Families and beginners want a first telescope for the moon, the bright planets and daytime views. It must work on a garden table or windowsill straight from the box. We need a small lens telescope with an aiming finder, on a folding tabletop tripod with a steering handle.

The user sits at the table, steers with one hand and focuses with the other. The picture must be upright and not mirrored. The view must stay where it is left. It is used outdoors on cool, damp evenings, but not in rain, and is stored indoors.

This is a cheap product, so cost matters in every piece. The maker is a plastics moulder with a small metal shop. It buys all glass ready ground, and its moulds have no unscrewing cores. Assembly is by hand with simple jigs.

| Item | Target or limit |
|---|---|
| Yearly volume | 50,000 |
| Working aperture | at least 60 mm |
| Magnification as sold | 15 to 25 times |
| Sharp range | 10 m to the stars |
| Length, focuser closed | at most 600 mm |
| Whole mass | at most 1.5 kg |
| Pointing | all round; horizon to 50° up |
| Circle round the feet | at most 300 mm |
| Stability | upright on a 10° slope, at any pointing |
| Steering | lifts no foot |
| Focusing effort | at most 0.15 N m |
| Abuse | 50 N on the handle in any direction; 1 N m on the focus control at either stop |
| Eyepieces | standard 31.75 mm (1.25 inch) barrels |
| Tube mounting | 1/4-20 UNC camera thread, so that it also fits camera tripods |

# The design

**What the brief comes down to**

The optics are easy to reach with bought glass. The hard part is a long tube on small feet: the 300 mm circle, the 10° slope and the light steering pull against each other. The loads are the tube's weight, a 50 N grab at the handle and 1 N m on a focus knob at its stop.

**Light path and length**

1. *Objective: 70 mm clear, 470 mm focal length.* The closed instrument is 503 mm long. A 700 mm lens would show less colour but make it about 733 mm. A 350 mm lens would give only 14 times with the same eyepiece.

2. *Eyepiece: two stock 50 mm doublets almost touching, so 25 mm.* The magnification is 470 / 25 = 18.8.

3. *A 45° roof prism.* A plain mirror diagonal leaves the picture mirrored. A straight eyepiece fails at the table: at 50° elevation the tube's rear is about 100 mm above it, and the eye would have to look up from below. Bent 45°, the user looks in almost level.

4. *Main tube: drawn aluminium, 66 mm across, 1 mm wall, 218 mm long.* A moulded tube with 0.6° of draft would change by 4.6 mm in diameter over that length. The 64 mm mouth trims the beam: 64 / (1 − 30/470) = about 68 mm of working aperture.

5. *Lens cell in ABS.* The crown and flint sit on a shoulder, 1.2 mm apart, behind an M90 x 1.5 retaining ring. The dew shield pushes over three felt strips on the cell.

**Focusing without slop**

6. *Rack and pinion, 55 mm stroke.* The pinion has 12 teeth of module 0.8, so 1.8 turns cover the stroke. Stars should be sharp about 19 mm out; the remaining 36 mm focuses down to about 7 m.

7. *Loose guide, felt preload.* The glass-filled nylon drawtube is 36 mm across in a 36.4 mm bored guide, which allows for moulding scatter and swelling in damp air. A felt strip squeezed 0.5 mm holds it on the guide's floor, so the play does not shake the picture.

8. *Open cradle for the pinion shaft.* A leaf spring presses the shaft into mesh. When a knob is forced, two saddles on the cover catch the shaft after 0.1 mm. A collar stops the inward stroke and a lug the outward one. At 1 N m the rack sees 1000 / 4.8 = 208 N.

**A head that stays put and steers lightly**

9. *Separate pan and tilt.* A ball head frees every direction at once, and the tube would drop when it is eased.

10. *Pan.* A 12 mm post turns in the hub. Three nested wave washers of 18 N draw its 22 mm flange down with 54 N, so the head stands on the flange and does not rock in the bore. A greased PTFE washer keeps the drag low. A side knob presses an acetal shoe on the post.

11. *Tilt.* The platform's fork clamps a lug 26 mm ahead of the pan axis and 32 mm above the hub. A clamp of 300 N on two greased rims of 11.4 mm mean radius holds 2 x 0.15 x 300 x 11.4 = about 1 N m. A rib in the fork meets horns on the lug at −10° and +60°.

12. *Balance spring.* The tube sits above its tilt axis and grows heavier in the hand as it rises. A coil of 2 mm wire, 17 mm mean diameter and 5.05 turns gives about 10.5 N mm per degree. It is slack at −11°, so it gives 0.12 N m level and 0.75 N m at 60°, close to the estimated weight moment. Friction alone would need a drag too stiff for small feet.

13. *Handle rod: 6 mm steel, hardened.* Its thread relief is 4 mm across. With 50 N at the grip's end, 50 x 70 / 6.3 = about 560 MPa, which would bend mild steel. It needs property class 8.8 or better, with 640 MPa yield; the model names only the steel, 23MnB4.

**Feet inside 300 mm**

14. *Three 16 x 1.5 mm aluminium legs, spread 33.2°, with a steel bar low in each.* The feet touch at 138 mm radius and lie within a 297 mm circle. The worst pointing is 60° up with the eyepiece midway between two legs. Without weights, feet on a 258 mm circle would tip there at 5.2°, and it would take a circle of some 336 mm to stand 10°. So each leg holds a 12.7 mm bar, 78 mm long and 76 g. With the stars in focus, the centre of mass then lies about 32 mm behind the pan axis and 200 mm up. The line between two feet is 138 x cos 60° = 69 mm out, so the telescope stands to atan((69 − 32) / 200) = 10.5°. Racked right out it stands to about 10.1°, if the prism unit hangs clear of the table's edge, and level with the prism unit removed and a leg under the objective to about 13°.

15. *Braces to a sliding collar.* The collar meets an end cap on the centre tube, and the braces then hold the spread in tension. Two disc springs of 210 N stiffen each hinge, so the legs stay open when the tripod is lifted: 2 x 0.15 x 210 x 2.1 = 132 N mm, against about 97 N mm from a weighted leg. Springs of 100 N would give only 63 N mm.

**Finding the target**

16. *A 5 times finder* (125 / 25) on a slanted bracket. It pivots in an O-ring, and three screws aim it. Two thumb nuts release the bracket.

**Making, at 50,000 a year**

- ABS mouldings: optical housings, shield, cell, finder and mounting block. They need even walls, draft and cores that pull straight.
- Glass-filled nylon mouldings: hub, pan body, platform, drawtube, leg fittings and knobs. Lumps are cored out. Lock knobs are moulded on their bolts.
- Threads on large mouldings are cut afterwards, since the moulds cannot unscrew. Sockets and the focuser's guide are bored, because they need parallel walls.
- Main tube, legs and centre tube: sawn from drawn tube; the main tube and legs are also drilled, and the painted main tube is to be pad printed with the sun warning.
- Leg weights: sawn from 12.7 mm steel bar, drilled across for the bracket's rivet and zinc plated.
- Braces and leaf spring: progressive dies. Balance spring: wound from wire.
- Pinion shaft, eyepiece barrel and thumb nuts: turned. Thumb screws and handle rod: cold headed.
- Feet, eyecup and lens cap: moulded rubber. Felt strips and mat: cut with steel-rule dies.
- Bought: all glass, the other screws and nuts, inserts, rivets, pins, washers and the O-ring.

**Assembly**

1. Fit the pan body to the hub with its slip washer, shoe, wave washers and screw. Add centre tube, collar and end cap.
2. Glue the steel bars into the legs, build these up, pin them to the hub and rivet the braces. Screw in the pan lock.
3. Fit the mounting screw, its clip and the mat to the platform. Put the balance spring in the lug, set the platform over it, then add the tilt bolt and handle.
4. Load the objective into its cell. Build the focuser, prism unit, eyepiece and finder as separate groups.
5. Fit baffle, finder studs and mounting block to the main tube, then cell, shield, lens cap and focuser.
6. Add prism unit, eyepiece and finder. Screw the tube to the platform and align the finder.

**Check against the brief**

The model below still lacks the softer tilt drag, matched balance spring, plain sight, lowered upper tilt stop and printed sun warning; all five hold up its release.

| Target | Verdict |
|---|---|
| Aperture 60 mm | Met: about 68 mm |
| 15 to 25 times | Met: 18.8 |
| Upright, unmirrored | Met in the main telescope by the roof prism; missed in the finder, which has no erecting optics and shows the view upside down; a plain sight without lenses, longer than the bracket's 8 mm peep hole, must replace it, and loses the 5 times view; to be tried on a planet after dark |
| 10 m to the stars | To be tested: about 7 m estimated |
| Length 600 mm | Met: 503 mm, or 505 mm with the lens cap on |
| Mass 1.5 kg | To be tested: about 1.46 kg estimated, 0.23 kg of it the leg weights |
| Pointing | Met: 360°, −10° to +60° |
| Feet circle 300 mm | Met: 297 mm |
| 10° slope | To be tested, as the margin is thin: with the eyepiece midway between two legs, an estimated 12.2° at 40° elevation and 10.5° at 60° |
| Steering lifts no foot | Missed: above an estimated 30°, lowering the tube by the handle can still lift one. The tilt knob's drag springs must be softened, and the balance spring matched to the weight measured with the plain sight on, so that the view still stays; test both on these feet. Panning should stay under the limit; to be tested |
| Focusing 0.15 N m | To be tested: about 0.045 N m estimated |
| 50 N on the handle | To be tested: the rod holds if made to class 8.8, but both locks slip, and the tilt then loads its stops |
| 1 N m on the focus control | To be tested on the nylon lug and the knob's flat |
| 31.75 mm barrels | Met for barrels up to 25 mm long: 31.85 mm socket, 25.2 mm deep |
| 1/4-20 UNC | Met: moulded-in brass insert |
| Cool, damp evenings | To be tested for dew and rust: the shield reaches only 39.5 mm ahead of the lens, and the hinge pins and disc springs are blackened steel, to be changed for stainless if they rust |
| Cost | Not costed: piece prices and mould costs have to be worked out before release |

For high objects the user should stand a leg under the eyepiece, and lower the tube by its rear end. At 60° the prism unit clears the table by only about 1 mm when focused on the sky, and a foot under it by about 4 mm. Racking out further drives it into the table, so the upper tilt stop must come down towards 50°, where it clears by about 10 mm even right out. Without the prism unit the tube is nose-heavy, so the tilt must be locked and a leg placed under the objective before it is removed. With the softer drag, the tilt must also be locked before an eyepiece is changed. A warning against aiming at the sun belongs on the main tube, beside the finder's foot, but isn't in the model yet. A rubber cap, stretched 0.4 mm a side over the dew shield's mouth, keeps the sun out of the main lens when the telescope stands unused on a windowsill, at the cost of one more moulding. The finder has no cap, and its lens can gather the sun until the plain sight replaces it.

design.py (build123d, millimetres) builds the pieces and their assembly, and ends with product, the parts list, where each made piece names the folder of its shop programs. Part 1 of 3:

FILE: design.py
"""Refractor 70/470 with finder, 45 degree erecting prism and 25 mm eyepiece, on a tabletop tripod."""
from math import atan2, copysign, cos, degrees, hypot, pi, radians, sin, sqrt, tan

from build123d import *


# Mouldings
WALL, DRAFT, LAND = 2, 0.6, 3  # a land is a short seat without draft
K = tan(radians(DRAFT))
GLUE, PLAY = 0.1, 0.12  # a side: gap of a glued seat, and of a moulded post or sleeve that runs

# Stations (_AT) are measured along the optical axis, back from the shield's mouth.
# Objective end
SHIELD_R, SHIELD_L, SHIELD_SEAMS, SHIELD_RIM_R, SHIELD_SEAT_R = 49, 76, (59, 66), 51, 47.8
SHIELD_STRIP_AT, SHIELD_STRIP_R = 58.5, 45.95  # three felt strips on the cell hold the shield
LENS_CAP_L, LENS_CAP_T, LENS_CAP_GRIP = 10, 1.5, 0.4  # the rubber cap is stretched by its grip, a side, over the shield's mouth
APERTURE, LENS_D, LENS_AT = 70, 73, 39.5
CROWN, AIR_GAP, FLINT = (276, 10, -170), 1.2, (-170, 7, -728)  # radius, thickness, radius: f = 470
CELL_AT, CELL_NECK_R, CELL_RING_AT, CELL_RING_R, CELL_END = 31, 43, 87, 45, 97
RETAINER_L, RETAINER_MOUTH_R = 18, 42.5
RETAINER_THREAD, RETAINER_PITCH, RETAINER_BAND, RETAINER_NOTCH = 90, 1.5, 8, (3, 1.5)  # thread, and two notches for the spanner
TUBE_R, TUBE_WALL, TUBE_AT, TUBE_END = 33, 1, 78, 296
BAFFLE_AT, BAFFLE_HOLE, BAFFLE_L = 150, 57, 10

# Focuser; its own y starts at the tube's end
BODY_L, BODY_R, BODY_END_R, BODY_RING_R, BODY_RING_L, SPIGOT_L = 82, 30.8, 28.5, 33.6, 8, 20
BODY_SCREW_Y, BODY_SCREW_ANGLES = -14, (80, 200, 320)
GUIDE_Y, GUIDE_R, GUIDE_UP, STOP_Y = 20, 18.2, 0.15, 40  # the greased guide is bored from here to the body's end, off centre, so that its play lies over the drawtube
FELT, FELT_Y, FELT_SQUEEZE = (5, 30, 2), 51, 0.5  # one strip on top seats the drawtube in the guide and gives it drag
DRAW_R, DRAW_L, DRAW_STOP_D, DRAW_PITCH, DRAW_LEAD, STROKE = 18, 110, 24, 1, 2, 55  # the collar is screwed on, M36 x 1
MODULE, TEETH, SHIFT, BACKLASH, PINION_W, RACK_W, RACK_TEETH = 0.8, 12, 0.3, 0.15, 10, 9, 28
PITCH_R = MODULE * TEETH / 2
SHAFT_Y, SHAFT_Z, SHAFT_D, SHAFT_HALF = 60, -25, 6, 39
SHAFT_FLAT, FLAT_L, SHAFT_TAP, SHAFT_DRILL = 2.4, 8.5, 7.5, 9.5
CRADLE_R, CRADLE_HALF, PAD_W, PAD_L, PAD_Z = 6.5, 30, 22, 28, -32
WINDOW, POCKET_X, POCKET_Z = (PINION_W + 0.4, 13), 8.6, -22
COVER_T, COVER_HOLES, COVER_HOLE_D = 1.6, (14, 19), 2.5
SADDLE_X, SADDLE_W, SADDLE_PLAY = (17.2, 20.2), 5.6, 0.1
LEAF_T, LEAF_W, LEAF_R, LEAF_BASE, LEAF_RISE, LEAF_TIP, LEAF_TAB = 0.4, 5, 1.6, 7, 30, 3, (PINION_W, 12.6)
LEAF_FREE = 6  # degrees that each arm is bent further than it sits: 12 N on the shaft
KNOB_D, KNOB_W, KNOB_RIBS = 39, 13, 48
COLLAR_R, COLLAR_RIB_R, COLLAR_HUB_L, COLLAR_RIM_L, COLLAR_L, COLLAR_SCREW = 28.5, 27, 10, 10, 32, 26

# Prism unit and eyepiece; the unit's own origin is where the light path bends
BARREL_D, SOCKET_D, NOSE_D = 31.75, 31.85, 31.65  # 1.25 inch eyepiece standard: turned barrel, bored socket, moulded barrel
BEND_AT, BEND = 444, 45
NOSE_L, DRUM_R, DRUM_L, NECK_R, NECK_L = 20, 23.5, 18.8, 21, 17  # the neck is glued home against the drum's floor
BOX_FRONT, BOX_KNEE, BOX_BACK, BOX_TOP, BOX_BOTTOM, BOX_HALF, PANEL_HALF, PANEL_TOP = -15, 20.5, 25, 24.5, -28, 18.5, 21, (5, 7)
PRISM_FACE, PRISM_W, PRISM_L, LIGHT_D, LEDGE = 5.5, 22, 24.8, 18.5, 9.7
ROOF, SOCKET_L, SOCKET_R, SOCKET_RING_R, SOCKET_RING_L = 10, 27, 18.2, 20.4, 8  # the socket takes barrels to 25 long
ROOF_T, ROOF_HOLE, SOCKET_FLOOR = 2.5, 22, 1.5
LID_SCREWS = [(x, 10) for x in (-14.5, 14.5)]
BARREL_IN, BARREL_BORE, BARREL_SEAT, FILTER_THREAD, FILTER_PITCH, FILTER_L = 20, 27.9, 6, 28.5, 0.6, 5  # M28.5 x 0.6 filters
EYE_R, EYE_L, EYE_NECK_R, EYE_NECK_L, CUP_R, CUP_L = 18.8, 17, 17, 5, 20.5, 9
EYE_LENS_D, EYE_CROWN, EYE_FLINT, EYE_GAP = 20, (24.62, 5.3, -24.04), (-24.04, 1.8, -122.02), 0.5  # two stock f 50 doublets: f = 25
FIELD_D, FIELD_Z = 18, -14.7  # the field stop lies in the eyepiece's focal plane

# Finder
FINDER_Z, FINDER_AT, FINDER_R, FINDER_TUBE_AT, FINDER_RING_AT, FINDER_END = 81, 200, 15, 234, 350, 358
FINDER_STOP = 64  # along the tube
SHADE_R, SHADE_SEAM, SHADE_STEP, SHADE_BARREL_R, SHADE_L = 14.6, 21, 30, 17, 57.3
FINDER_LENS_D, FINDER_LENS, FINDER_LENS_Z = 25, (76, 6, -224), 23.5  # f = 125
OCULAR_R, OCULAR_L, OCULAR_CUP_R, OCULAR_CUP_L, OCULAR_THREAD, OCULAR_PITCH, OCULAR_SPIGOT = 13.7, 28, 15.5, 8, 26, 0.75, 11  # sharp on the sky about 4 mm out
OCULAR_LENS, RETICLE = (20, 1.6, 4.74), (21, 1.5)  # stock f 25 singlet and crosshair plate
STUD_AT, STUD_ANGLE, FOOT_SPAN, FOOT_ANGLE, FOOT_T, FOOT_RIM = 241, 22, (-13, 29), 36, 2.2, (1.5, 0.8)  # the bracket's own y starts at the studs
SLEEVE_Y, SLEEVE_R, SLEEVE_RINGS, SLEEVE_LIP = (17, 25, 51, 63, 69), 19, (20.5, 22.5), 2.5
STUD_SEAT, STUD_PAD = 4.2, 5.6  # height and half length of the pad under the thumb nuts
AIM_Y, AIM_ANGLES = 57, (0, 120, 240)
AIM_CORD, AIM_GLAND = 2, 2.4  # the finder pivots in an O-ring behind the sleeve's lip
PEEP_AT, PEEP_D, PEEP_HOLE = (-24.5, 8), 15, 7
THUMB_D, THUMB_HEAD, THUMB_L = 5.5, 7.5, 10
NUT_D, NUT_H, NUT_NECK_D, NUT_NECK_H = 11, 7, 7, 2

# Head; the platform's own origin is the tilt axis
PAN, TILT, TILT_RANGE = 31, 7, (-10, 60)
PIVOT_AT, PIVOT_DROP, PIVOT_Y, PIVOT_Z = 199, 77.5, -26, 32  # so far ahead and so high that the deck clears the hub and the weight stays between the feet
MOUNT_AT, MOUNT_D, MOUNT_PROUD = 222, 6.35, 4.5  # 1/4-20 UNC camera thread to ISO 1222
ECLIP, ECLIP_SUNK = (4, 9, 0.7), 2  # groove, outside, thickness: it keeps the mounting screw in the deck
BLOCK_L, BLOCK_HALF, BLOCK_TOP_HALF, BLOCK_TOP, BLOCK_BOTTOM, BLOCK_NOTCH = 52, 21, 19, -29, -42.5, 12.5
BLOCK_SCREW, BLOCK_SEAT, MOUNT_INSERT = 17, -37, (8, 7.5)
MAT, MAT_HOLE = (42, 51, 1), 7
DECK_Y, DECK_HALF, DECK_Z, NOTCH_Y, NOTCH_H = (-3, 49), 23, (23, 34), (14, 39), 7
MOUNT_Y = MOUNT_AT - PIVOT_AT
LUG_R, LUG_HALF, NECK_HALF, CHEEK_T, BOSS_R, BOSS_END = 12.5, 9, 6, 3.5, 7.2, 21
STOP_R, STOP_T, STOP_END, HORN_R = 13, 3.5, 3, 16.8
# A coil in the lug bears the tube's weight, 10.6 N mm a degree from the elevation at which it is slack
COIL_WIRE, COIL_R, COIL_TURNS, COIL_PITCH, COIL_SLACK, TANG_BEND, TANG_L = 2, 8.5, 5, 2.1, -11, 2.5, 2.1
COIL_ROOM, COIL_FLOOR = (6.5, 10.2), 2.5
POST_R, POST_L, FLANGE_R, FLANGE_T = 6, 18, 11, 3.5
SLIP_BORE, SLIP_T = 12.2, 0.5  # the flange turns on a PTFE washer, greased like the post and its wave washers
POST_WAVE, POST_WAVES, WASHER_ROOM = (12.2, 15, 0.2, 0.5), 3, 2.5  # bore, outside, sheet and fitted height of the nested wave washers that draw the flange onto the hub
POST_END = POST_L + POST_WAVE[3] + (POST_WAVES - 1) * POST_WAVE[2]
SHOE_R, SHOE_L = 2.6, 3.2  # between the pan lock's bolt and the post
WHEEL_D, WHEEL_H, WHEEL_RIM = 34, 8, 6.5
WING, WING_H, WING_X = (21, 13), 12, 25.5
DRAG_DISC = (5.2, 10, 0.25, 0.25)  # two disc springs, flat while the tilt is locked, keep 45 N on the fork when its knob is eased half a turn
HANDLE_ROOT, HANDLE_SPLAY, HANDLE_DROOP, HANDLE_BOSS_R, HANDLE_BOSS_L = (13.5, 9.5, 4.5), 45, 10, 5.3, 8
ROD_D, ROD_L, GRIP_L, GRIP_R, GRIP_DOME = 6, 41, 34.5, (4.4, 9.4, 8), 5.5
ROD_THREAD_L, ROD_RELIEF, ROD_KNURL_L = 7.4, 1.5, 13

# Tripod; a leg's own origin is its hinge, and its sizes run down from there
LEG_R, LEG_WALL, LEG_TOP, LEG_END, SPREAD, FOLDED, LEG_ANGLES = 8, 1.5, 4, 208, 33.2, 0.75, (0, 120, 240)
WEIGHT_D, WEIGHT_L, WEIGHT_HOLE = 12.7, 78, 5  # a steel bar low in each leg keeps the telescope upright on a slope
CAP_R, CAP_L, SHOE_AT, TOE_END, TOE_R, TOE_EDGE = 10, 16, 196, 217, 8.5, 5
CAP_SEAT, HIP_DISC = 9.75, (4.2, 8, 0.4, 0.45)  # a disc spring on each seat makes the hinge stiff: bore, outside, sheet and height as fitted (210 N)
HIP_R, HOOD_R, ARM_R, ARM_HALF, ARM_LOW, HIP_PIN = 24.5, 11.8, 13.9, 13, 7.5, 3  # hinge pins
HIP_Z = (TOE_END - TOE_EDGE) * cos(radians(SPREAD)) + (TOE_R - TOE_EDGE) * sin(radians(SPREAD)) + TOE_EDGE
HUB_R, HUB_LOW, LOCK_BOSS_R, LOCK_BOSS_END = 10, 22, 6, 20
STAR_D, STAR_H, STAR_AT = 20, 10, 23
COLUMN_TOP, COLUMN_END = HIP_Z + HOOD_R - POST_L - WASHER_ROOM, 48.5
SLIDER_R, SLIDER_H, KNEE_R, KNEE_Z, EAR_R, EAR_HALF = 10.2, 14, 13.5, 52, 3, 5
CLIP_AT, CLIP_OUT, CLIP_L, CLIP_RIVET, CLIP_FLOOR = 160, 13, 17, 9, 9.8
BRACE_T, BRACE_W, BRACE_H, BRACE_BEND, BRACE_HOLE, BRACE_NOTCH = 0.8, 12, 6.4, 0.8, 2.2, 5.5
BRACE_EYE_R = (BRACE_H - BRACE_T - BRACE_BEND) / 2

ALONG, ACROSS, FLIP = Rot(-90, 0, 0), Rot(0, 90, 0), Rot(180, 0, 0)  # z onto y, onto x, onto -z
UP = (Align.CENTER, Align.CENTER, Align.MIN)


def outline(*points):
    """A polygon; a third number rounds its corner."""
    with BuildSketch() as shape:
        Polygon(*[p[:2] for p in points], align=None)
        for x, y, *radius in points:
            if radius:
                fillet(shape.vertices().sort_by_distance((x, y, 0))[0], radius[0])
    return shape.sketch


def turned(*points):
    """A section of (r, z) corners, revolved about z."""
    with BuildPart() as part:
        with BuildSketch(Plane.XZ):
            add(outline(*points))
        revolve(axis=Axis.Z)
    return part.part


def drawn(plane, points, depth, taper=DRAFT, both=False):
    """A polygon extruded with draft."""
    with BuildPart() as part:
        with BuildSketch():
            add(outline(*points))
        extrude(amount=abs(depth))
        if taper:
            draft(part.faces().sort_by(Axis.Z)[1:-1], Plane.XY, taper)
        if both or depth < 0:
            mirror(about=Plane.XY, mode=Mode.ADD if both else Mode.REPLACE)
    return plane * part.part


def rect(x0, x1, y0, y1, *radius):
    return [(x, y, *radius) for x, y in ((x0, y0), (x1, y0), (x1, y1), (x0, y1))]


def peg(r, z0, z1, slope=K):
    """A boss or core pin that narrows by slope from z0 to z1."""
    return turned((0, z0), (r, z0), (r - slope * abs(z1 - z0), z1), (0, z1))


def ring(inner, outer, z0, z1):
    return turned(*rect(inner, outer, z0, z1))


def ribs(r, z0, z1, count, high=0.4):
    """Grip ribs on a drafted round, from its wide end z0."""
    half, slim = pi * r / count * 0.7, 2 * K * abs(z1 - z0)
    with BuildPart() as part:
        for z, base in ((z0, r), (z1, r - slim)):
            with BuildSketch(Plane.XY.offset(z)):
                Polygon((base - high, -half), (base + high, -half / 3), (base + high, half / 3), (base - high, half), align=None)
        loft()
    return [Rot(0, 0, 360 * n / count) * part.part for n in range(count)]


def sag(radius, r):
    """How far a lens face at r lies behind its vertex."""
    return radius - copysign(sqrt(radius**2 - r**2), radius)


def lens(d, front, thick, back):
    """A lens with its front vertex at z = 0."""
    with BuildPart() as glass:
        with BuildSketch(Plane.XZ):
            with BuildLine():
                a, b = [ThreePointArc(*[(r, z + sag(radius, r)) for r in (0, d / 4, d / 2)]) for z, radius in ((0, front), (thick, back))]
                Line(a @ 0, b @ 0)
                Line(a @ 1, b @ 1)
            make_face()
        revolve(axis=Axis.Z)
    return glass.part


def radial(angle, y, r):
    """A place on the side of a tube along y, turned from the top toward +x; its z points outward."""
    return Rot(0, angle, 0) * Pos(0, y, r)


# ---- Objective end
CLEAR_R, SEAT_R = APERTURE / 2, LENS_D / 2 + 0.25
FLINT_AT = LENS_AT + CROWN[1] + AIR_GAP
SHIELD_STRIPS = [radial(a, SHIELD_STRIP_AT - CELL_AT, SHIELD_STRIP_R) * Rot(DRAFT, 0, 0) for a in (90, 210, 330)]


def make_dew_shield():
    seams = [(SHIELD_R + K * z + 0.2 * (n + step), z) for n, z in enumerate(SHIELD_SEAMS) for step in (0, 1)]
    rim = SHIELD_L - LAND
    return turned((SHIELD_R, 0, 0.7), *seams, (SHIELD_R + K * rim + 0.4, rim), (SHIELD_RIM_R - 0.1, rim, 0.6), (SHIELD_RIM_R, SHIELD_L),
                  (SHIELD_SEAT_R, SHIELD_L), (SHIELD_SEAT_R, rim), (SHIELD_R - WALL, 0, 0.7))


def make_lens_cap():
    grip = SHIELD_R - LENS_CAP_GRIP
    rim = grip + K * LENS_CAP_L
    return turned((0, -LENS_CAP_T), (grip + LENS_CAP_T, -LENS_CAP_T, 0.8), (rim + LENS_CAP_T, LENS_CAP_L), (rim, LENS_CAP_L), (grip, 0), (0, 0))


def make_lens_cell():  # lens seat, thread, tube socket and the flats for the felt
    thread, web, lip, flange = RETAINER_THREAD / 2, SHIELD_L - 0.5, LENS_AT + 4.5, SHIELD_SEAT_R + 1
    shoulder, rear, bore = FLINT_AT + FLINT[1] + sag(FLINT[2], CLEAR_R), K * (CELL_END - TUBE_AT), TUBE_R + 1.5 * GLUE
    root, run_out = thread - 0.54 * RETAINER_PITCH, CELL_AT + RETAINER_BAND + RETAINER_PITCH
    skirt = [(thread, CELL_AT), (SHIELD_SEAT_R - 0.7, CELL_AT), (SHIELD_SEAT_R - 0.2, SHIELD_L), (flange, SHIELD_L), (flange, TUBE_AT + 1, 0.6), (CELL_NECK_R, TUBE_AT + 2)]
    neck = [(CELL_NECK_R, CELL_RING_AT - 0.5), (CELL_RING_R, CELL_RING_AT, 0.6), (CELL_RING_R, CELL_END, 0.8), (CELL_NECK_R - 1.6, CELL_END), (CELL_NECK_R - 1.6 - rear, TUBE_AT, 0.8)]
    socket = [(TUBE_R + WALL + 2 * rear, TUBE_AT, 0.8), (TUBE_R + WALL + rear, CELL_END), (bore + rear, CELL_END), (bore, TUBE_AT), (TUBE_R - 0.6, TUBE_AT), (TUBE_R - 0.5, web)]
    seat = [(CLEAR_R - K * (web - shoulder), web), (CLEAR_R, shoulder), (SEAT_R, shoulder), (SEAT_R + K * (shoulder - lip), lip), (SEAT_R + 1.4, lip),
            (SEAT_R + 1.4 + K * (web - lip), web, 0.8), (root - K * (web - run_out), web, 0.8), (root, run_out), (thread, run_out)]
    with BuildPart() as cell:
        add(turned(*[(r, z - CELL_AT, *edge) for r, z, *edge in skirt + neck + socket + seat]))
        add([ALONG.inverse() * place * drawn(Plane.XY, rect(-15, 15, -FELT[1] / 2, FELT[1] / 2), 3, -30) for place in SHIELD_STRIPS], mode=Mode.SUBTRACT)
    return cell.part


def make_retaining_ring(stock=0):
    """The skirt behind the thread leads it into the cell."""
    r, (inner, outer) = RETAINER_THREAD / 2, [(x, LENS_AT - CELL_AT + sag(CROWN[0], x)) for x in (CLEAR_R, CLEAR_R + 1)]
    skirt, (wide, deep) = r - 0.8 * RETAINER_PITCH, RETAINER_NOTCH
    with BuildPart() as retainer:
        add(turned((RETAINER_MOUTH_R, 0), (r + stock, 0), (r + stock, RETAINER_BAND - 0.8), (skirt, RETAINER_BAND), (skirt, RETAINER_L), (RETAINER_MOUTH_R - 0.3, RETAINER_L),
                   (RETAINER_MOUTH_R - 0.5, 3.5, 0.5), outer, inner, (CLEAR_R + 0.1, inner[1] - 1.6)))
        add(drawn(Plane.XY, rect(-r - 1, r + 1, -wide / 2, wide / 2), deep), mode=Mode.SUBTRACT)
    return retainer.part


def make_lens_spacer():
    rims = (CLEAR_R, LENS_D / 2)
    return turned(*[(r, sag(CROWN[2], r)) for r in rims], *[(r, AIR_GAP + sag(FLINT[0], r)) for r in rims[::-1]])


BODY_SCREWS = [radial(a, BODY_SCREW_Y, TUBE_R) for a in BODY_SCREW_ANGLES]
STUDS = [radial(a, 0, TUBE_R) for a in (-STUD_ANGLE, STUD_ANGLE)]
TUBE_HOLES = [*[(Pos(0, TUBE_END - TUBE_AT, 0) * p, 3.2) for p in BODY_SCREWS], *[(Pos(0, STUD_AT - TUBE_AT, 0) * p, 3.2) for p in STUDS],
              *[(radial(180, MOUNT_AT - TUBE_AT + y, TUBE_R), 4.5) for y in (-BLOCK_SCREW, BLOCK_SCREW)]]


def make_main_tube():
    with BuildPart() as tube:
        add(ALONG * ring(TUBE_R - TUBE_WALL, TUBE_R, 0, TUBE_END - TUBE_AT))
        for place, d in TUBE_HOLES:
            with Locations(place):
                Hole(d / 2, 3)
    return tube.part


def make_baffle():
    r = TUBE_R - TUBE_WALL - 2 * GLUE
    return turned((BAFFLE_HOLE / 2, 0), (r - K * BAFFLE_L, 0, 0.8), (r, BAFFLE_L), (r - 1.4, BAFFLE_L), (r - 1.6, 1.5, 0.6), (BAFFLE_HOLE / 2 + 0.1, 1.5))


def block_section(inset):
    foot, top = BLOCK_HALF - inset, BLOCK_TOP_HALF - inset
    return [(-foot, BLOCK_BOTTOM), (foot, BLOCK_BOTTOM), (top, BLOCK_TOP - inset), (-top, BLOCK_TOP - inset)]


def block_room():
    """What the core forms: the hollow between ribs and bosses, and two notches in each end wall."""
    high, floor = BLOCK_TOP - BLOCK_BOTTOM, Plane.XY.offset(BLOCK_BOTTOM)
    with BuildPart() as room:
        add(drawn(Plane.XZ, block_section(WALL), BLOCK_L, 0, True) & drawn(floor, rect(-BLOCK_HALF, BLOCK_HALF, WALL - BLOCK_L / 2, BLOCK_L / 2 - WALL), high))
        Cylinder(TUBE_R + WALL, 2 * BLOCK_L, rotation=(90, 0, 0), mode=Mode.SUBTRACT)
        for x in (-BLOCK_NOTCH, BLOCK_NOTCH):
            add(drawn(floor, rect(x - 3.5, x + 3.5, -BLOCK_L / 2 - 1, BLOCK_L / 2 + 1), 7.5, 2))
        add([Pos(0, y, 0) * peg(6.4, BLOCK_TOP, BLOCK_BOTTOM) for y in (-BLOCK_SCREW, 0, BLOCK_SCREW)], mode=Mode.SUBTRACT)
        add([drawn(floor, rect(-x, x, -y, y), high, -DRAFT) for x, y in ((BLOCK_HALF, 0.75), (0.75, BLOCK_L / 2))], mode=Mode.SUBTRACT)
    return room.part

def mount_seat():
    """The room of the moulded-in insert that the mounting screw goes into."""
    return peg(MOUNT_INSERT[0] / 2, BLOCK_BOTTOM, BLOCK_BOTTOM + MOUNT_INSERT[1], 0)


def make_mounting_block():
    with BuildPart() as block:
        add(drawn(Plane.XZ, block_section(0), BLOCK_L, 0, True))
        add(drawn(Plane.XY.offset(BLOCK_BOTTOM), rect(-2 * BLOCK_HALF, 2 * BLOCK_HALF, -BLOCK_L / 2, BLOCK_L / 2), TUBE_R), mode=Mode.INTERSECT)
        Cylinder(TUBE_R, 2 * BLOCK_L, rotation=(90, 0, 0), mode=Mode.SUBTRACT)
        add([block_room(), mount_seat(), peg(MOUNT_D / 2 + 0.2, BLOCK_BOTTOM + MOUNT_INSERT[1], BLOCK_TOP, -K)], mode=Mode.SUBTRACT)
        for y in (-BLOCK_SCREW, BLOCK_SCREW):
            add([Pos(0, y, 0) * peg(4.4, BLOCK_BOTTOM, BLOCK_SEAT), Pos(0, y, 0) * peg(2.3, BLOCK_SEAT, BLOCK_TOP)], mode=Mode.SUBTRACT)
    return block.part


# ---- Focuser
RACK_LINE = SHAFT_Z + PITCH_R + SHIFT * MODULE
CHANNEL_Z, FELT_FACE = RACK_LINE - MODULE - 0.4, DRAW_R + FELT[2] - FELT_SQUEEZE
GUIDE = Pos(0, 0, GUIDE_UP) * ALONG
FELT_SEAT = Pos(0, FELT_Y, FELT_FACE) * Rot(-DRAFT, 0, 0)
COVER_SCREWS = [(x * COVER_HOLES[0] / 2, SHAFT_Y + y * COVER_HOLES[1] / 2) for x in (-1, 1) for y in (-1, 1)]
PAD_Y = (SHAFT_Y - PAD_L / 2, SHAFT_Y + PAD_L / 2)


def section_at(y):
    """A cross section of the tube at y, which extrudes toward the front."""
    return Plane.XZ.offset(-y)

def focuser_room():
    """What the front core forms: the hollow round the guide sleeve, its rough bore, the felt's groove and the rack's channel."""
    floor, mouth = BODY_L - 2.5, TUBE_R - TUBE_WALL - 2.4
    slim, half, groove = K * (BODY_L - GUIDE_Y), RACK_W / 2 + 0.2, FELT[0] / 2 + 0.5
    with BuildPart() as bore:
        add(GUIDE * peg(GUIDE_R - 0.2, GUIDE_Y, BODY_L))
        add(drawn(section_at(GUIDE_Y), rect(-groove - 0.2, groove + 0.2, 0, FELT_FACE + K * (FELT_Y - GUIDE_Y)), GUIDE_Y - FELT_Y - FELT[1] / 2 - 0.3))
        for end, low in ((BODY_L, CHANNEL_Z), (STOP_Y, CHANNEL_Z - 3)):  # the step between the two stops the drawtube's lug
            add(drawn(section_at(GUIDE_Y), rect(-half - slim, half + slim, low - slim, 0), GUIDE_Y - end))
    with BuildPart() as room:
        add(ALONG * turned((0, -SPIGOT_L), (mouth, -SPIGOT_L), (mouth - 0.3, BODY_RING_L - WALL), (BODY_R - WALL, BODY_RING_L), (BODY_END_R - WALL, floor), (0, floor)))
        add(GUIDE * peg(GUIDE_R + WALL + slim, floor, GUIDE_Y), mode=Mode.SUBTRACT)
        add(drawn(section_at(floor), rect(-groove - WALL - slim, groove + WALL + slim, 0, FELT_FACE + WALL + slim), floor - GUIDE_Y), mode=Mode.SUBTRACT)
        for wide, top, y in ((half + 2.8, 2 - DRAW_R, STOP_Y), (PAD_W / 2 + 0.4, 2 - DRAW_R, PAD_Y[0]), (BODY_R, SHAFT_Z + 5.3, SHAFT_Y - CRADLE_R + 1)):
            add(drawn(section_at(floor), rect(-wide, wide, CHANNEL_Z - 2.8 if y == STOP_Y else -TUBE_R, top), floor - y), mode=Mode.SUBTRACT)
        for a in BODY_SCREW_ANGLES:
            add(Rot(0, a, 0) * drawn(section_at(-SPIGOT_L), rect(-3.5, 3.5, mouth - 1.9, TUBE_R), -SPIGOT_L - floor, -DRAFT), mode=Mode.SUBTRACT)
        add([bore.part, *[Pos(x, 0, POCKET_Z) * ALONG * peg(1.7, STOP_Y - 1, SHAFT_Y - 5) for x in (-POCKET_X, POCKET_X)]])
    return room.part


def cradle_room():
    """What the lower slide forms: the shaft's bed, the pinion's window and the holes of the cover's screws."""
    r, floor = SHAFT_D / 2 + 0.05, Plane.XY.offset(PAD_Z)
    with BuildPart() as room:
        with BuildSketch(Plane.YZ):
            with Locations((SHAFT_Y, SHAFT_Z)):
                Circle(r)
            Polygon((SHAFT_Y - r, SHAFT_Z), (SHAFT_Y - r - 0.15, PAD_Z), (SHAFT_Y + r + 0.15, PAD_Z), (SHAFT_Y + r, SHAFT_Z), align=None)
        extrude(amount=CRADLE_HALF, both=True)
        add(drawn(floor, rect(-WINDOW[0] / 2, WINDOW[0] / 2, SHAFT_Y - WINDOW[1] / 2, SHAFT_Y + WINDOW[1] / 2), -DRAW_R - PAD_Z - 0.3))
        for y in (-1, 1):
            add(Pos(0, SHAFT_Y + y * (WINDOW[1] + PAD_L) / 4, 0) * drawn(floor, rect(-3.5, 3.5, -1.7, 1.7), CHANNEL_Z - 2.4 - PAD_Z))
        add([Pos(x, y, 0) * peg(0.85, PAD_Z, PAD_Z + 6.5, 0) for x, y in COVER_SCREWS])
    return room.part


def rear_pockets():  # they core the mass behind the cradle
    return [Pos(x, 0, z) * ALONG * peg(1.6, BODY_L, BODY_L - deep) for x, z, deep in ((-POCKET_X, POCKET_Z, 17), (POCKET_X, POCKET_Z, 17), (0, POCKET_Z - 2.5, 8))]


def make_focuser_body(machined=True):
    spigot = TUBE_R - TUBE_WALL - 0.2
    with BuildPart() as body:
        add(ALONG * turned((0, -SPIGOT_L), (spigot, -SPIGOT_L, 0.6), (spigot, 0), (BODY_RING_R, 0), (BODY_RING_R, BODY_RING_L - 0.3, 0.6), (BODY_R, BODY_RING_L),
                           (BODY_END_R, BODY_L, 2.5), (0, BODY_L)))
        add([Pos(0, SHAFT_Y, SHAFT_Z) * ACROSS * peg(CRADLE_R + K * CRADLE_HALF, 0, x) for x in (-CRADLE_HALF, CRADLE_HALF)])
        add(drawn(Plane.YZ, rect(*PAD_Y, PAD_Z - 1, -DRAW_R), PAD_W / 2, both=True))
        add(drawn(Plane.XY.offset(PAD_Z), rect(-CRADLE_HALF, CRADLE_HALF, *PAD_Y), -5, 0), mode=Mode.SUBTRACT)
        add([focuser_room(), cradle_room(), *rear_pockets()], mode=Mode.SUBTRACT)
        if machined:
            add(GUIDE * peg(GUIDE_R, GUIDE_Y - 1, BODY_L, 0), mode=Mode.SUBTRACT)
            with Locations(BODY_SCREWS):
                Hole(2, 8)
    return body.part


def make_glide_strip():
    return drawn(Plane.XY, rect(-FELT[0] / 2, FELT[0] / 2, -FELT[1] / 2, FELT[1] / 2, 0.5), FELT[2], 0)


def make_drawtube():
    """Its own z starts where the focuser's y does, with the tube racked right in."""
    end, pitch, flank = BODY_L + COLLAR_HUB_L, pi * MODULE, tan(radians(20))
    start, root, tip = end - DRAW_L, RACK_LINE + 1.25 * MODULE, RACK_LINE - MODULE
    tooth = [(way * (pitch / 4 - BACKLASH / 2 + (z - RACK_LINE) * flank), z) for way, z in ((-1, root), (-1, tip), (1, tip), (1, root))]
    teeth = [(SHAFT_Y + (n + 3.5 - RACK_TEETH) * pitch + y, z) for n in range(RACK_TEETH) for y, z in tooth]
    lug = STOP_Y - STROKE  # a bar as high as the teeth backs it
    with BuildPart() as rack:
        add(drawn(Plane.YZ, [(start, 1 - DRAW_R), (start + 0.2, CHANNEL_Z - 2.4), (lug - 0.05, CHANNEL_Z - 2.4), (lug, tip), *teeth[2:], (teeth[-1][0] + 1, 1 - DRAW_R)],
                  RACK_W, 0, True))
        add(drawn(Plane.XY.offset(1 - DRAW_R), rect(-RACK_W / 2, RACK_W / 2, start - 1, end), -8), mode=Mode.INTERSECT)
    with BuildPart() as tube:
        add(turned((0, start), (DRAW_R, start), (DRAW_R, end - DRAW_LEAD), (DRAW_R - 0.8, end - DRAW_LEAD + 0.5), (DRAW_R - 1, end), (0, end)))
        add(ALONG.inverse() * rack.part)
        add([peg(DRAW_R - 1, start, end - WALL), peg(DRAW_STOP_D / 2, end - WALL, end, 0)], mode=Mode.SUBTRACT)
    return tube.part


COLLAR_CLAMP = Pos(0, 0, COLLAR_SCREW) * Rot(0, -90, 0)  # the clamp screw stands on the far side


def make_drawtube_collar(machined=True):
    bore, deep, step = SOCKET_D / 2, COLLAR_L - COLLAR_HUB_L - WALL, COLLAR_HUB_L + COLLAR_RIM_L
    floor, hub, root = COLLAR_HUB_L + WALL, DRAW_R + GLUE, DRAW_R - 0.54 * DRAW_PITCH
    with BuildPart() as collar:
        add(turned((root + K * COLLAR_HUB_L, 0), (hub + WALL, 0), (hub + WALL + 0.2, COLLAR_HUB_L), (COLLAR_R - 0.2, COLLAR_HUB_L, 0.8), (COLLAR_R, step - 1), (COLLAR_RIB_R - 0.4, step),
                   (COLLAR_RIB_R - 0.6, COLLAR_L, 0.5), (COLLAR_RIB_R - 2.2, COLLAR_L), (COLLAR_RIB_R - 2.2 - K * deep, floor, 0.8),
                   (bore + WALL + K * deep, floor, 0.8), (bore + WALL, COLLAR_L), (bore - 1, COLLAR_L), (bore - 1, COLLAR_HUB_L), (root, COLLAR_HUB_L)))
        add(ribs(COLLAR_RIB_R - 0.4, step - 0.5, COLLAR_L - 1, 72))
        add(drawn(Plane.XY.offset(floor), rect(-bore - 4.4, -bore - 1, -4, 4), deep))  # pad for the clamp screw
        add(peg(bore, COLLAR_HUB_L, COLLAR_L, 0) if machined else peg(bore - 0.2, COLLAR_L, COLLAR_HUB_L), mode=Mode.SUBTRACT)
        if machined:
            add([peg(DRAW_R, 0, COLLAR_HUB_L - DRAW_LEAD + 0.5, 0), COLLAR_CLAMP * peg(2, 0, COLLAR_R, 0), COLLAR_CLAMP * peg(THUMB_D / 2 + 0.5, COLLAR_RIB_R - 4, COLLAR_R, 0)], mode=Mode.SUBTRACT)
    return collar.part


def make_pinion_shaft():
    base, root, tip = PITCH_R * cos(radians(20)), PITCH_R - (1.25 - SHIFT) * MODULE, PITCH_R + (1 + SHIFT) * MODULE
    involute = lambda r: sqrt((r / base) ** 2 - 1) - atan2(sqrt(r**2 - base**2), base)
    half = lambda r: (pi / 2 + 2 * SHIFT * tan(radians(20))) / TEETH + involute(PITCH_R) - involute(max(r, base))
    flank = lambda way, *radii: [(r * cos(half(r)), way * r * sin(half(r))) for r in radii]
    with BuildSketch() as tooth:
        with BuildLine():
            for way in (-1, 1):
                Polyline((0, 0), *flank(way, root, base))
                ThreePointArc(*flank(way, base, (base + tip) / 2, tip))
            Line(*flank(-1, tip), *flank(1, tip))
        make_face()
    with BuildPart() as shaft:
        with BuildSketch():
            Circle(root)
            with PolarLocations(0, TEETH):
                add(tooth.sketch)
        extrude(amount=PINION_W / 2, both=True)
        Cylinder(SHAFT_D / 2, 2 * SHAFT_HALF)
        chamfer([e for e in shaft.edges() if abs(e.center().Z) > SHAFT_HALF - 0.01], 0.3)
        for end in (Location(), FLIP):
            add(end * drawn(Plane.XY.offset(SHAFT_HALF - FLAT_L), rect(SHAFT_FLAT, SHAFT_D, -SHAFT_D, SHAFT_D), FLAT_L, 0), mode=Mode.SUBTRACT)
            add(end * Pos(0, 0, SHAFT_HALF) * turned((0, 0), (1.5, 0), (1.5, -SHAFT_TAP), (1.25, -SHAFT_TAP), (1.25, -SHAFT_DRILL), (0, -SHAFT_DRILL - 0.75)), mode=Mode.SUBTRACT)
    return shaft.part


def leaf_corners():
    """Corners of the spring's middle line, from its middle to one tip."""
    r, a = LEAF_R + LEAF_T / 2, radians(LEAF_RISE)
    high = SHAFT_Z - SHAFT_D / 2 - PAD_Z - LEAF_T + r * (1 / cos(a) - 1)
    crown = LEAF_BASE + high / tan(a)
    return [(LEAF_BASE, 0), (crown, high), (crown + LEAF_TIP * cos(a), high - LEAF_TIP * sin(a))]


def make_tension_spring():
    with BuildPart() as spring:
        with BuildSketch(Plane.XZ):
            with BuildLine(Pos(0, LEAF_T / 2)) as middle:
                FilletPolyline(*[(-x, z) for x, z in leaf_corners()[::-1]], *leaf_corners(), radius=LEAF_R + LEAF_T / 2)
            trace(middle.edges(), LEAF_T)
        extrude(amount=LEAF_W / 2, both=True)
        Box(*LEAF_TAB, LEAF_T, align=UP)
        Hole(1.25)
    return spring.part


def make_pinion_cover():
    """Its own origin is on the face that bears on the body. A bar carries two saddles, which keep the pinion in mesh when the leaf gives way."""
    (near, far), half, shaft = SADDLE_X, SADDLE_W / 2, SHAFT_Z - PAD_Z
    with BuildPart() as cover:
        add(drawn(Plane.XY, rect(-PAD_W / 2, PAD_W / 2, -PAD_L / 2, PAD_L / 2, 2), -COVER_T))
        add(drawn(Plane.XY, rect(-far, far, -half, half), -COVER_T - WALL))
        add([drawn(Plane.XY, rect(*xs, -half, half), shaft - 2.2) for xs in ((near, far), (-far, -near))])
        add(Pos(0, 0, shaft) * ACROSS * peg(SHAFT_D / 2 + SADDLE_PLAY, -far, far, 0), mode=Mode.SUBTRACT)
        with GridLocations(*COVER_HOLES, 2, 2):
            Hole(COVER_HOLE_D / 2)
    return cover.part


def make_focus_knob():
    r, face, hub = KNOB_D / 2 - 0.4, KNOB_W - 0.6, SHAFT_D / 2 + WALL
    with BuildPart() as socket:
        add(peg(SHAFT_D / 2 + 0.01, FLAT_L, 0, -K))
        add(drawn(Plane.XY.offset(FLAT_L), rect(-SHAFT_D, SHAFT_FLAT + 0.01, -SHAFT_D, SHAFT_D), -FLAT_L, -DRAFT), mode=Mode.INTERSECT)
    with BuildPart() as knob:
        add(turned((0, 0), (hub, 0), (hub + 0.2, face - WALL, 0.8), (r - WALL - 0.2, face - WALL, 0.8), (r - WALL, 0), (r, 0), (r - 0.2, KNOB_W, 0.8), (r - 3.4, KNOB_W), (r - 3.8, face),
                   (3.4, face), (3.3, FLAT_L + WALL), (0, FLAT_L + WALL)))
        add(ribs(r, 0, KNOB_W - 1, KNOB_RIBS))
        add(socket.part, mode=Mode.SUBTRACT)
        Hole(1.7)
    return knob.part


# ---- Prism unit and eyepiece
TO_EYE = Rot(BEND - 90, 0, 0)  # z along the eyepiece's axis
SOCKET_CLAMP = Pos(0, 0, SOCKET_L - SOCKET_RING_L / 2) * Rot(0, 0, 42) * ALONG  # the clamp screw stands at the back, toward the far side
NOSE_AT = TUBE_END + BODY_L + COLLAR_L


def make_nosepiece():
    r, bore = NOSE_D / 2, NECK_R - 0.1 + GLUE / 2
    return turned((r - 1.8, -NOSE_L), (r, -NOSE_L, 0.5), (r, 0), (r + 1.2, 0), (DRUM_R, 0.5, 0.8), (DRUM_R, DRUM_L, 0.6), (bore + K * (DRUM_L - WALL), DRUM_L),
                  (bore, WALL, 0.4), (r - 1.8 - K * (NOSE_L + WALL), WALL))


def prism_seat():
    """Two cheeks under the roof. The prism lies on their ledges, clear of the light, and is glued by its ground sides."""
    hem, slope, half = Plane.XY.offset(-5), PRISM_FACE * sqrt(2), PRISM_W / 2 + 0.3
    with BuildPart() as seat:
        add([drawn(hem, rect(*sorted((way * LEDGE, way * (half + 1.5))), -PRISM_FACE - 1.7, LID_SCREWS[0][1]), BOX_TOP, -DRAFT) for way in (-1, 1)])
        below = drawn(Plane.YZ, [(-BOX_TOP, -BOX_TOP), (slope + BOX_TOP, -BOX_TOP), (-BOX_TOP, slope + BOX_TOP)], BOX_HALF, 0, True)
        add(drawn(hem, rect(-half, half, -PRISM_FACE - 0.2, BOX_BACK), BOX_TOP) & below, mode=Mode.SUBTRACT)
    return seat.part


def prism_room():
    """What the lower slide forms."""
    slope, floor, front = (ROOF - ROOF_T) * sqrt(2), Plane.XY.offset(BOX_BOTTOM), BOX_FRONT + 2.2
    sides = [(BOX_HALF - 1.9, [(front, BOX_BOTTOM), (BOX_BACK - WALL, BOX_BOTTOM), (BOX_KNEE - 2.2, slope - BOX_KNEE + 2.2), (front + 0.6, slope - front - 0.6)]),
             (PANEL_HALF - 1.9, [(front, BOX_BOTTOM), (BOX_BACK - 2.4, BOX_BOTTOM), (PANEL_TOP[0] - 1, PANEL_TOP[1] - 2.8), (front + 0.35, -1.8)])]
    with BuildPart() as room:
        for half, side in sides:
            add(drawn(Plane.YZ, side, PANEL_HALF, 0, True) & drawn(floor, rect(-half, half, 2 * BOX_FRONT, 2 * BOX_BACK), BOX_TOP - BOX_BOTTOM))
        add(ALONG * ring(BOX_TOP - WALL, 2 * BOX_TOP, BOX_FRONT, BOX_BACK) & drawn(Plane.XY.offset(8), rect(-BOX_TOP, BOX_TOP, BOX_FRONT, BOX_BACK), BOX_TOP, 0), mode=Mode.SUBTRACT)
        add(prism_seat(), mode=Mode.SUBTRACT)
        for x, y in LID_SCREWS:
            add([Pos(x, y, 0) * peg(2.2, BOX_BOTTOM, BOX_TOP, -K), drawn(floor, rect(*sorted((x, 2 * x)), y - 0.8, y + 0.8), BOX_TOP - BOX_BOTTOM, -DRAFT)], mode=Mode.SUBTRACT)
            add(Pos(x, y, 0) * peg(0.85, BOX_BOTTOM, BOX_BOTTOM + 7, 0))
    return room.part


def make_prism_housing(drilled=True):
    slope, low = ROOF * sqrt(2), BOX_BOTTOM - 1
    with BuildPart() as housing:
        add(drawn(Plane.YZ, [(BOX_FRONT, low), (BOX_BACK + 0.2, low), (BOX_KNEE, slope - BOX_KNEE), (BOX_FRONT, slope - BOX_FRONT)], BOX_HALF, both=True))
        add(ALONG * ring(BOX_TOP, 2 * BOX_TOP, BOX_FRONT - 1, BOX_BACK) & drawn(Plane.XY.offset(8), rect(-BOX_TOP, BOX_TOP, BOX_FRONT - 1, BOX_BACK), BOX_TOP, 0), mode=Mode.SUBTRACT)
        add(drawn(Plane.YZ, [(BOX_FRONT, low), (BOX_BACK + 0.2, low), (*PANEL_TOP, 1.5), (BOX_FRONT, 0)], PANEL_HALF, both=True))
        split(bisect_by=Plane.XY.offset(BOX_BOTTOM))
        add(ALONG * turned((0, BOX_FRONT - NECK_L), (NECK_R - 0.1, BOX_FRONT - NECK_L, 0.5), (NECK_R - 0.1, BOX_FRONT + 1), (0, BOX_FRONT + 1)))
        add([prism_room(), ALONG * peg(NECK_R - 1.9, BOX_FRONT - NECK_L, BOX_FRONT + 0.3), ALONG * peg(LIGHT_D / 2 + 2, BOX_FRONT, BOX_FRONT + 4)], mode=Mode.SUBTRACT)
        if drilled:
            add(TO_EYE * peg(ROOF_HOLE / 2, 0, ROOF, 0), mode=Mode.SUBTRACT)
    return housing.part


def make_eyepiece_holder(machined=True):
    """Its own origin is on the housing's roof."""
    spigot, ring_z = ROOF_HOLE / 2 - GLUE, SOCKET_L - SOCKET_RING_L
    with BuildPart() as holder:
        add(turned((LIGHT_D / 2 - 0.3, -WALL), (spigot - 0.03, -WALL), (spigot, 0), (SOCKET_R - K * ring_z, 0), (SOCKET_R, ring_z - 0.3), (SOCKET_RING_R - 0.3, ring_z),
                   (SOCKET_RING_R - 0.45, SOCKET_L),
                   (SOCKET_D / 2 - 0.2, SOCKET_L), (SOCKET_D / 2 - 0.2 - K * SOCKET_L, SOCKET_FLOOR), (LIGHT_D / 2, SOCKET_FLOOR)))
        add(ribs(SOCKET_RING_R - 0.3, ring_z, SOCKET_L - 0.6, 60, 0.3))
        if machined:
            add([peg(SOCKET_D / 2, SOCKET_FLOOR + 0.3, SOCKET_L, 0), SOCKET_CLAMP * peg(2, 0, 2 * SOCKET_R, 0)], mode=Mode.SUBTRACT)
    return holder.part


def make_prism_cover():
    with BuildPart() as cover:
        add(drawn(Plane.XY, rect(-PANEL_HALF, PANEL_HALF, BOX_FRONT, BOX_BACK, 0.8), -WALL))
        add(drawn(Plane.XY, rect(-10, 10, BOX_FRONT + 2.4, BOX_FRONT + 3.9), 1.5))  # tongue that locates the free end
        with Locations(LID_SCREWS):
            Hole(1.25)
    return cover.part


def make_roof_prism():
    """Schmidt roof prism: light enters square to one face, is reflected by the other, the roof and the first, and leaves 45 degrees higher."""
    half, w = radians(BEND / 2), PRISM_W / 2
    entry = PRISM_FACE / tan(half)  # from the apex to the light's axis
    ridge = entry / sin(half)
    with BuildPart() as prism:
        add(drawn(Plane.YZ, [(0, 0), (-ridge * tan(half), -ridge), (ridge * tan(half), -ridge)], w, 0, True))
        add(drawn(Plane.XZ, [(0, -ridge), (w, w - ridge), (w, -3), (-w, -3), (-w, w - ridge)], PRISM_L / 2, 0, True), mode=Mode.INTERSECT)
    return Pos(0, -PRISM_FACE, entry) * Rot(BEND / 2, 0, 0) * prism.part


EYE_LIP = EYE_L + EYE_NECK_L - WALL
EYE_LENS_H = EYE_CROWN[1] + EYE_FLINT[1] + sag(EYE_FLINT[2], EYE_LENS_D / 2 - 1)  # crown's vertex to where the flint seats
EYE_MIDDLE = EYE_LIP - EYE_LENS_H - EYE_GAP / 2


def make_eyepiece_body():  # its lens bore and barrel seat
    bore, seat, top = EYE_LENS_D / 2 + GLUE, BARREL_D / 2 + GLUE, EYE_L + EYE_NECK_L
    slim = 2 * K * EYE_LIP
    return turned((seat + 0.08, 0), (EYE_R, 0), (EYE_R - 0.1, 9), (EYE_R - 0.3, 9), (EYE_R - 0.5, EYE_L), (EYE_NECK_R, EYE_L), (EYE_NECK_R - 0.06, top, 0.6), (EYE_LENS_D / 2 - 0.5, top),
                  (EYE_LENS_D / 2 - 1, EYE_LIP), (bore, EYE_LIP), (bore + K * EYE_LIP, 0), (bore + 1.6, 0), (bore + 1.6 + slim, EYE_LIP),
                  (seat - 0.7 - slim, EYE_LIP), (seat - 0.7, BARREL_SEAT), (seat, BARREL_SEAT))


def make_eyepiece_barrel():
    r, bore = BARREL_D / 2, BARREL_BORE / 2
    return turned((FILTER_THREAD / 2, 0), (r - 0.4, 0), (r, 0.4), (r, BARREL_IN + BARREL_SEAT), (bore, BARREL_IN + BARREL_SEAT), (bore, FILTER_L), (FILTER_THREAD / 2, FILTER_L))


def make_eyepiece_spacer():
    edge = [(r, EYE_GAP / 2 + sag(EYE_CROWN[0], r)) for r in (EYE_LENS_D / 2 - 1, EYE_LENS_D / 2)]
    return turned(*edge, *[(r, -z) for r, z in edge[::-1]])

def make_field_stop():
    r, top = EYE_LENS_D / 2, 2 * EYE_MIDDLE - EYE_LIP
    return turned((FIELD_D / 2 + K * (top - FIELD_Z), top), (r + 0.12, top), (r + 0.4, FIELD_Z), (FIELD_D / 2, FIELD_Z))


def make_eyecup():
    grip = EYE_NECK_R - 0.4
    return turned((grip, 0), (EYE_R, 0, 0.5), (CUP_R, CUP_L, 0.5), (CUP_R - 1.5, CUP_L, 0.5), (grip, EYE_NECK_L + 1.5), (grip - 3, EYE_NECK_L + 1.3), (grip - 3, EYE_NECK_L),
                  (grip, EYE_NECK_L))


# ---- Finder
AIM_SCREWS = [Pos(0, 0, FINDER_Z) * radial(a, AIM_Y, 0) for a in AIM_ANGLES]


def stud_room():
    """Slots that let the foot drop over the splayed studs, and pockets for the nuts that fix these in the tube."""
    low, under = Plane.XY.offset(TUBE_R - 7), [stud * drawn(Plane.XY.offset(STUD_SEAT - 2.2), rect(-9, 9, -9, 9), -12, 0) for stud in STUDS]
    slots = [Pos(way * 14.4, 0, 0) * drawn(low, rect(-3.8, 3.8, -1.8, 1.8, 1.5), 12) for way in (-1, 1)]
    return slots + [Pos(way * 13, 0, 0) * drawn(low, rect(-3.9, 3.9, -3.5, 3.5, 1), 12) & roof for way, roof in zip((-1, 1), under)]

def make_finder_bracket(drilled=True):
    (y0, y1, y2, y3, y4), (front, rear), top = SLEEVE_Y, SLEEVE_RINGS, TUBE_R + FOOT_T
    axis, low, under = Pos(0, 0, FINDER_Z) * ALONG, TUBE_R - 5.5, FINDER_Z - SLEEVE_R + 5
    edge = (2 * TUBE_R * sin(radians(FOOT_ANGLE)), 2 * TUBE_R * cos(radians(FOOT_ANGLE)))
    with BuildPart() as foot:
        add(ALONG * peg(top + FOOT_RIM[1], *FOOT_SPAN, 0))
        add(drawn(Plane.YZ, rect(FOOT_SPAN[0] + FOOT_RIM[0], FOOT_SPAN[1] - FOOT_RIM[0], top * cos(radians(FOOT_ANGLE)) + FOOT_RIM[0], 2 * top), TUBE_R, -DRAFT, True), mode=Mode.SUBTRACT)
        add(ALONG * peg(top, *FOOT_SPAN, 0))
        add(drawn(Plane.XZ, [(0, 0), edge, (0, 3 * TUBE_R), (-edge[0], edge[1])], 2 * TUBE_R, 0, True), mode=Mode.INTERSECT)
        add(drawn(Plane.YZ, rect(*FOOT_SPAN, 0, 2 * top), TUBE_R, both=True), mode=Mode.INTERSECT)
    inner, outer = [(STUDS[1] * Pos(x, 0, STUD_SEAT)).position for x in (-6, 6.5)]
    side = [(outer.X, low + 1), (outer.X, outer.Z), (inner.X, inner.Z)]
    with BuildPart() as pad:
        add(drawn(Plane.XZ, [*side, (0, inner.Z + 0.2), *[(-x, z) for x, z in side[::-1]]], 2 * STUD_PAD, 0, True))
        add(drawn(Plane.YZ, rect(-STUD_PAD, STUD_PAD, 0, 2 * top), TUBE_R, both=True), mode=Mode.INTERSECT)
    with BuildPart() as web:
        add(drawn(Plane.YZ, [(5, low), (9.4, low), (y2 + 9.4, under), (y2 + 5, under)], 20, both=True))
        add(drawn(Plane.XZ, [(-19, low), (19, low), (12, under), (-12, under)], 2 * y4, 0, True), mode=Mode.INTERSECT)
    with BuildPart() as bracket:
        add([foot.part, pad.part, web.part])
        add(drawn(Plane.YZ, [(-7, TUBE_R), (FOOT_SPAN[1] - 4, TUBE_R), (y3 - 1, under), (y1 - 1, under)], 1.5, 0, True))
        add(axis * turned((0, y0), (front - 0.1, y0, 1), (front, y1), (SLEEVE_R, y1 + 0.3), (SLEEVE_R, y2 - 0.3), (rear, y2, 1), (rear, y3, 0.6), (front, y3 + 0.2),
                          (front, y4, 0.6), (0, y4)))
        peep = Pos(PEEP_AT[0], 0, FINDER_Z + PEEP_AT[1]) * ALONG
        add(peep * turned((PEEP_HOLE / 2 + 0.6, y0), (PEEP_D / 2 - 0.3, y0, 0.8), (PEEP_D / 2 - 0.25, y0 + 4), (PEEP_D / 2, y0 + 4), (PEEP_D / 2 + 0.05, y1), (PEEP_HOLE / 2, y1 + 0.2)))
        add(axis * turned((0, y0), (FINDER_R + 0.35, y0), (FINDER_R + 0.3, y0 + SLEEVE_LIP), (SLEEVE_R - 2.3, y0 + SLEEVE_LIP), (SLEEVE_R - 1.9, y2 + 1.5),
                          (rear - 4.2, y2 + 2.5), (rear - 4, y4), (0, y4)), mode=Mode.SUBTRACT)
        add(ALONG * peg(TUBE_R, -y4, y4, 0), mode=Mode.SUBTRACT)
        add(stud_room(), mode=Mode.SUBTRACT)
        if drilled:
            add([place * peg(2, 0, rear + 1, 0) for place in AIM_SCREWS], mode=Mode.SUBTRACT)
    return bracket.part


def make_finder_shade():
    r, seat, lip, tube = SHADE_R, FINDER_LENS_D / 2 + GLUE, FINDER_LENS_D / 2 - 1, FINDER_TUBE_AT - FINDER_AT
    lens_z = FINDER_LENS_Z + sag(FINDER_LENS[0], lip)
    return turned((r - 1.3, 0, 0.4), (r, 0, 0.4), (r + K * SHADE_SEAM, SHADE_SEAM), (r + 0.4, SHADE_SEAM), (r + 0.5, SHADE_STEP), (SHADE_BARREL_R - 0.3, SHADE_STEP, 0.7),
                  (SHADE_BARREL_R, SHADE_L),
                  (FINDER_R + GLUE + K * (SHADE_L - tube), SHADE_L), (FINDER_R + GLUE, tube), (seat + K * (tube - lens_z), tube), (seat, lens_z), (lip, lens_z),
                  (lip - 0.2, lens_z - 2), (r - 1.55, lens_z - 2))


def make_finder_tube():  # its bead, stop and thread
    end, collar, stop, bore = FINDER_END - FINDER_TUBE_AT, FINDER_RING_AT - FINDER_TUBE_AT, FINDER_STOP, FINDER_R - 1.6
    thread, root = OCULAR_THREAD / 2, OCULAR_THREAD / 2 - 0.55 * OCULAR_PITCH
    bead = STUD_AT + SLEEVE_Y[0] + SLEEVE_LIP + AIM_GLAND - FINDER_TUBE_AT  # the O-ring and the bracket's lip lie between bead and shade
    outside = [(FINDER_R, 0, 0.4), (FINDER_R, bead - 0.05), (FINDER_R + 1.2, bead), (FINDER_R + 1.2, bead + 1.5), (FINDER_R, bead + 3),
               (FINDER_R, collar - 0.3), (FINDER_R + 2, collar, 0.6), (FINDER_R + 2, end, 0.6)]
    return turned((bore, 0), *outside, (thread, end), (thread, end - OCULAR_SPIGOT - 1), (root, end - OCULAR_SPIGOT - 1),
                  (root - K * (collar - stop), stop + 1.5), (8.6, stop + 1.5), (8.5, stop), (bore - K * stop, stop))


OCULAR_LENS_Z = 20.8 - OCULAR_SPIGOT + RETICLE[1]  # the lens's back focus ends on the crosshair
OCULAR_LIP_Z = OCULAR_LENS_Z + OCULAR_LENS[1] + 3.1


def make_finder_eyepiece():
    (d, edge, _), thread, cup = OCULAR_LENS, OCULAR_THREAD / 2, OCULAR_L - OCULAR_CUP_L
    seat, lip, bore, plate = OCULAR_LENS_Z + edge, OCULAR_LIP_Z, d / 2 + GLUE, RETICLE[0] / 2 + GLUE
    return turned((plate, -OCULAR_SPIGOT), (thread - 0.5, -OCULAR_SPIGOT), (thread, 0.5 - OCULAR_SPIGOT), (thread, -1.5), (thread - 0.6, -1.5), (thread - 0.6, 0),
                  (OCULAR_R - 0.2, 0), (OCULAR_R, cup),
                  (OCULAR_CUP_R - 0.1, cup + 0.3, 0.6), (OCULAR_CUP_R, OCULAR_L), (OCULAR_CUP_R - 1.8, OCULAR_L), (OCULAR_R - 2.4, lip + 1.5), (7, lip + 1.3), (7, lip), (bore, seat),
                  (bore + K * (seat + OCULAR_SPIGOT), RETICLE[1] - OCULAR_SPIGOT), (plate, RETICLE[1] - OCULAR_SPIGOT))


def make_finder_eye_lens():
    d, edge, bulge = OCULAR_LENS
    with BuildPart() as glass:
        with BuildSketch(Plane.XZ):
            with BuildLine():
                TangentArc((0, edge + bulge), (d / 2, edge), tangent=(1, 0))
                Polyline((d / 2, edge), (d / 2, 0), (0, 0), (0, edge + bulge))
            make_face()
        revolve(axis=Axis.Z)
    return glass.part
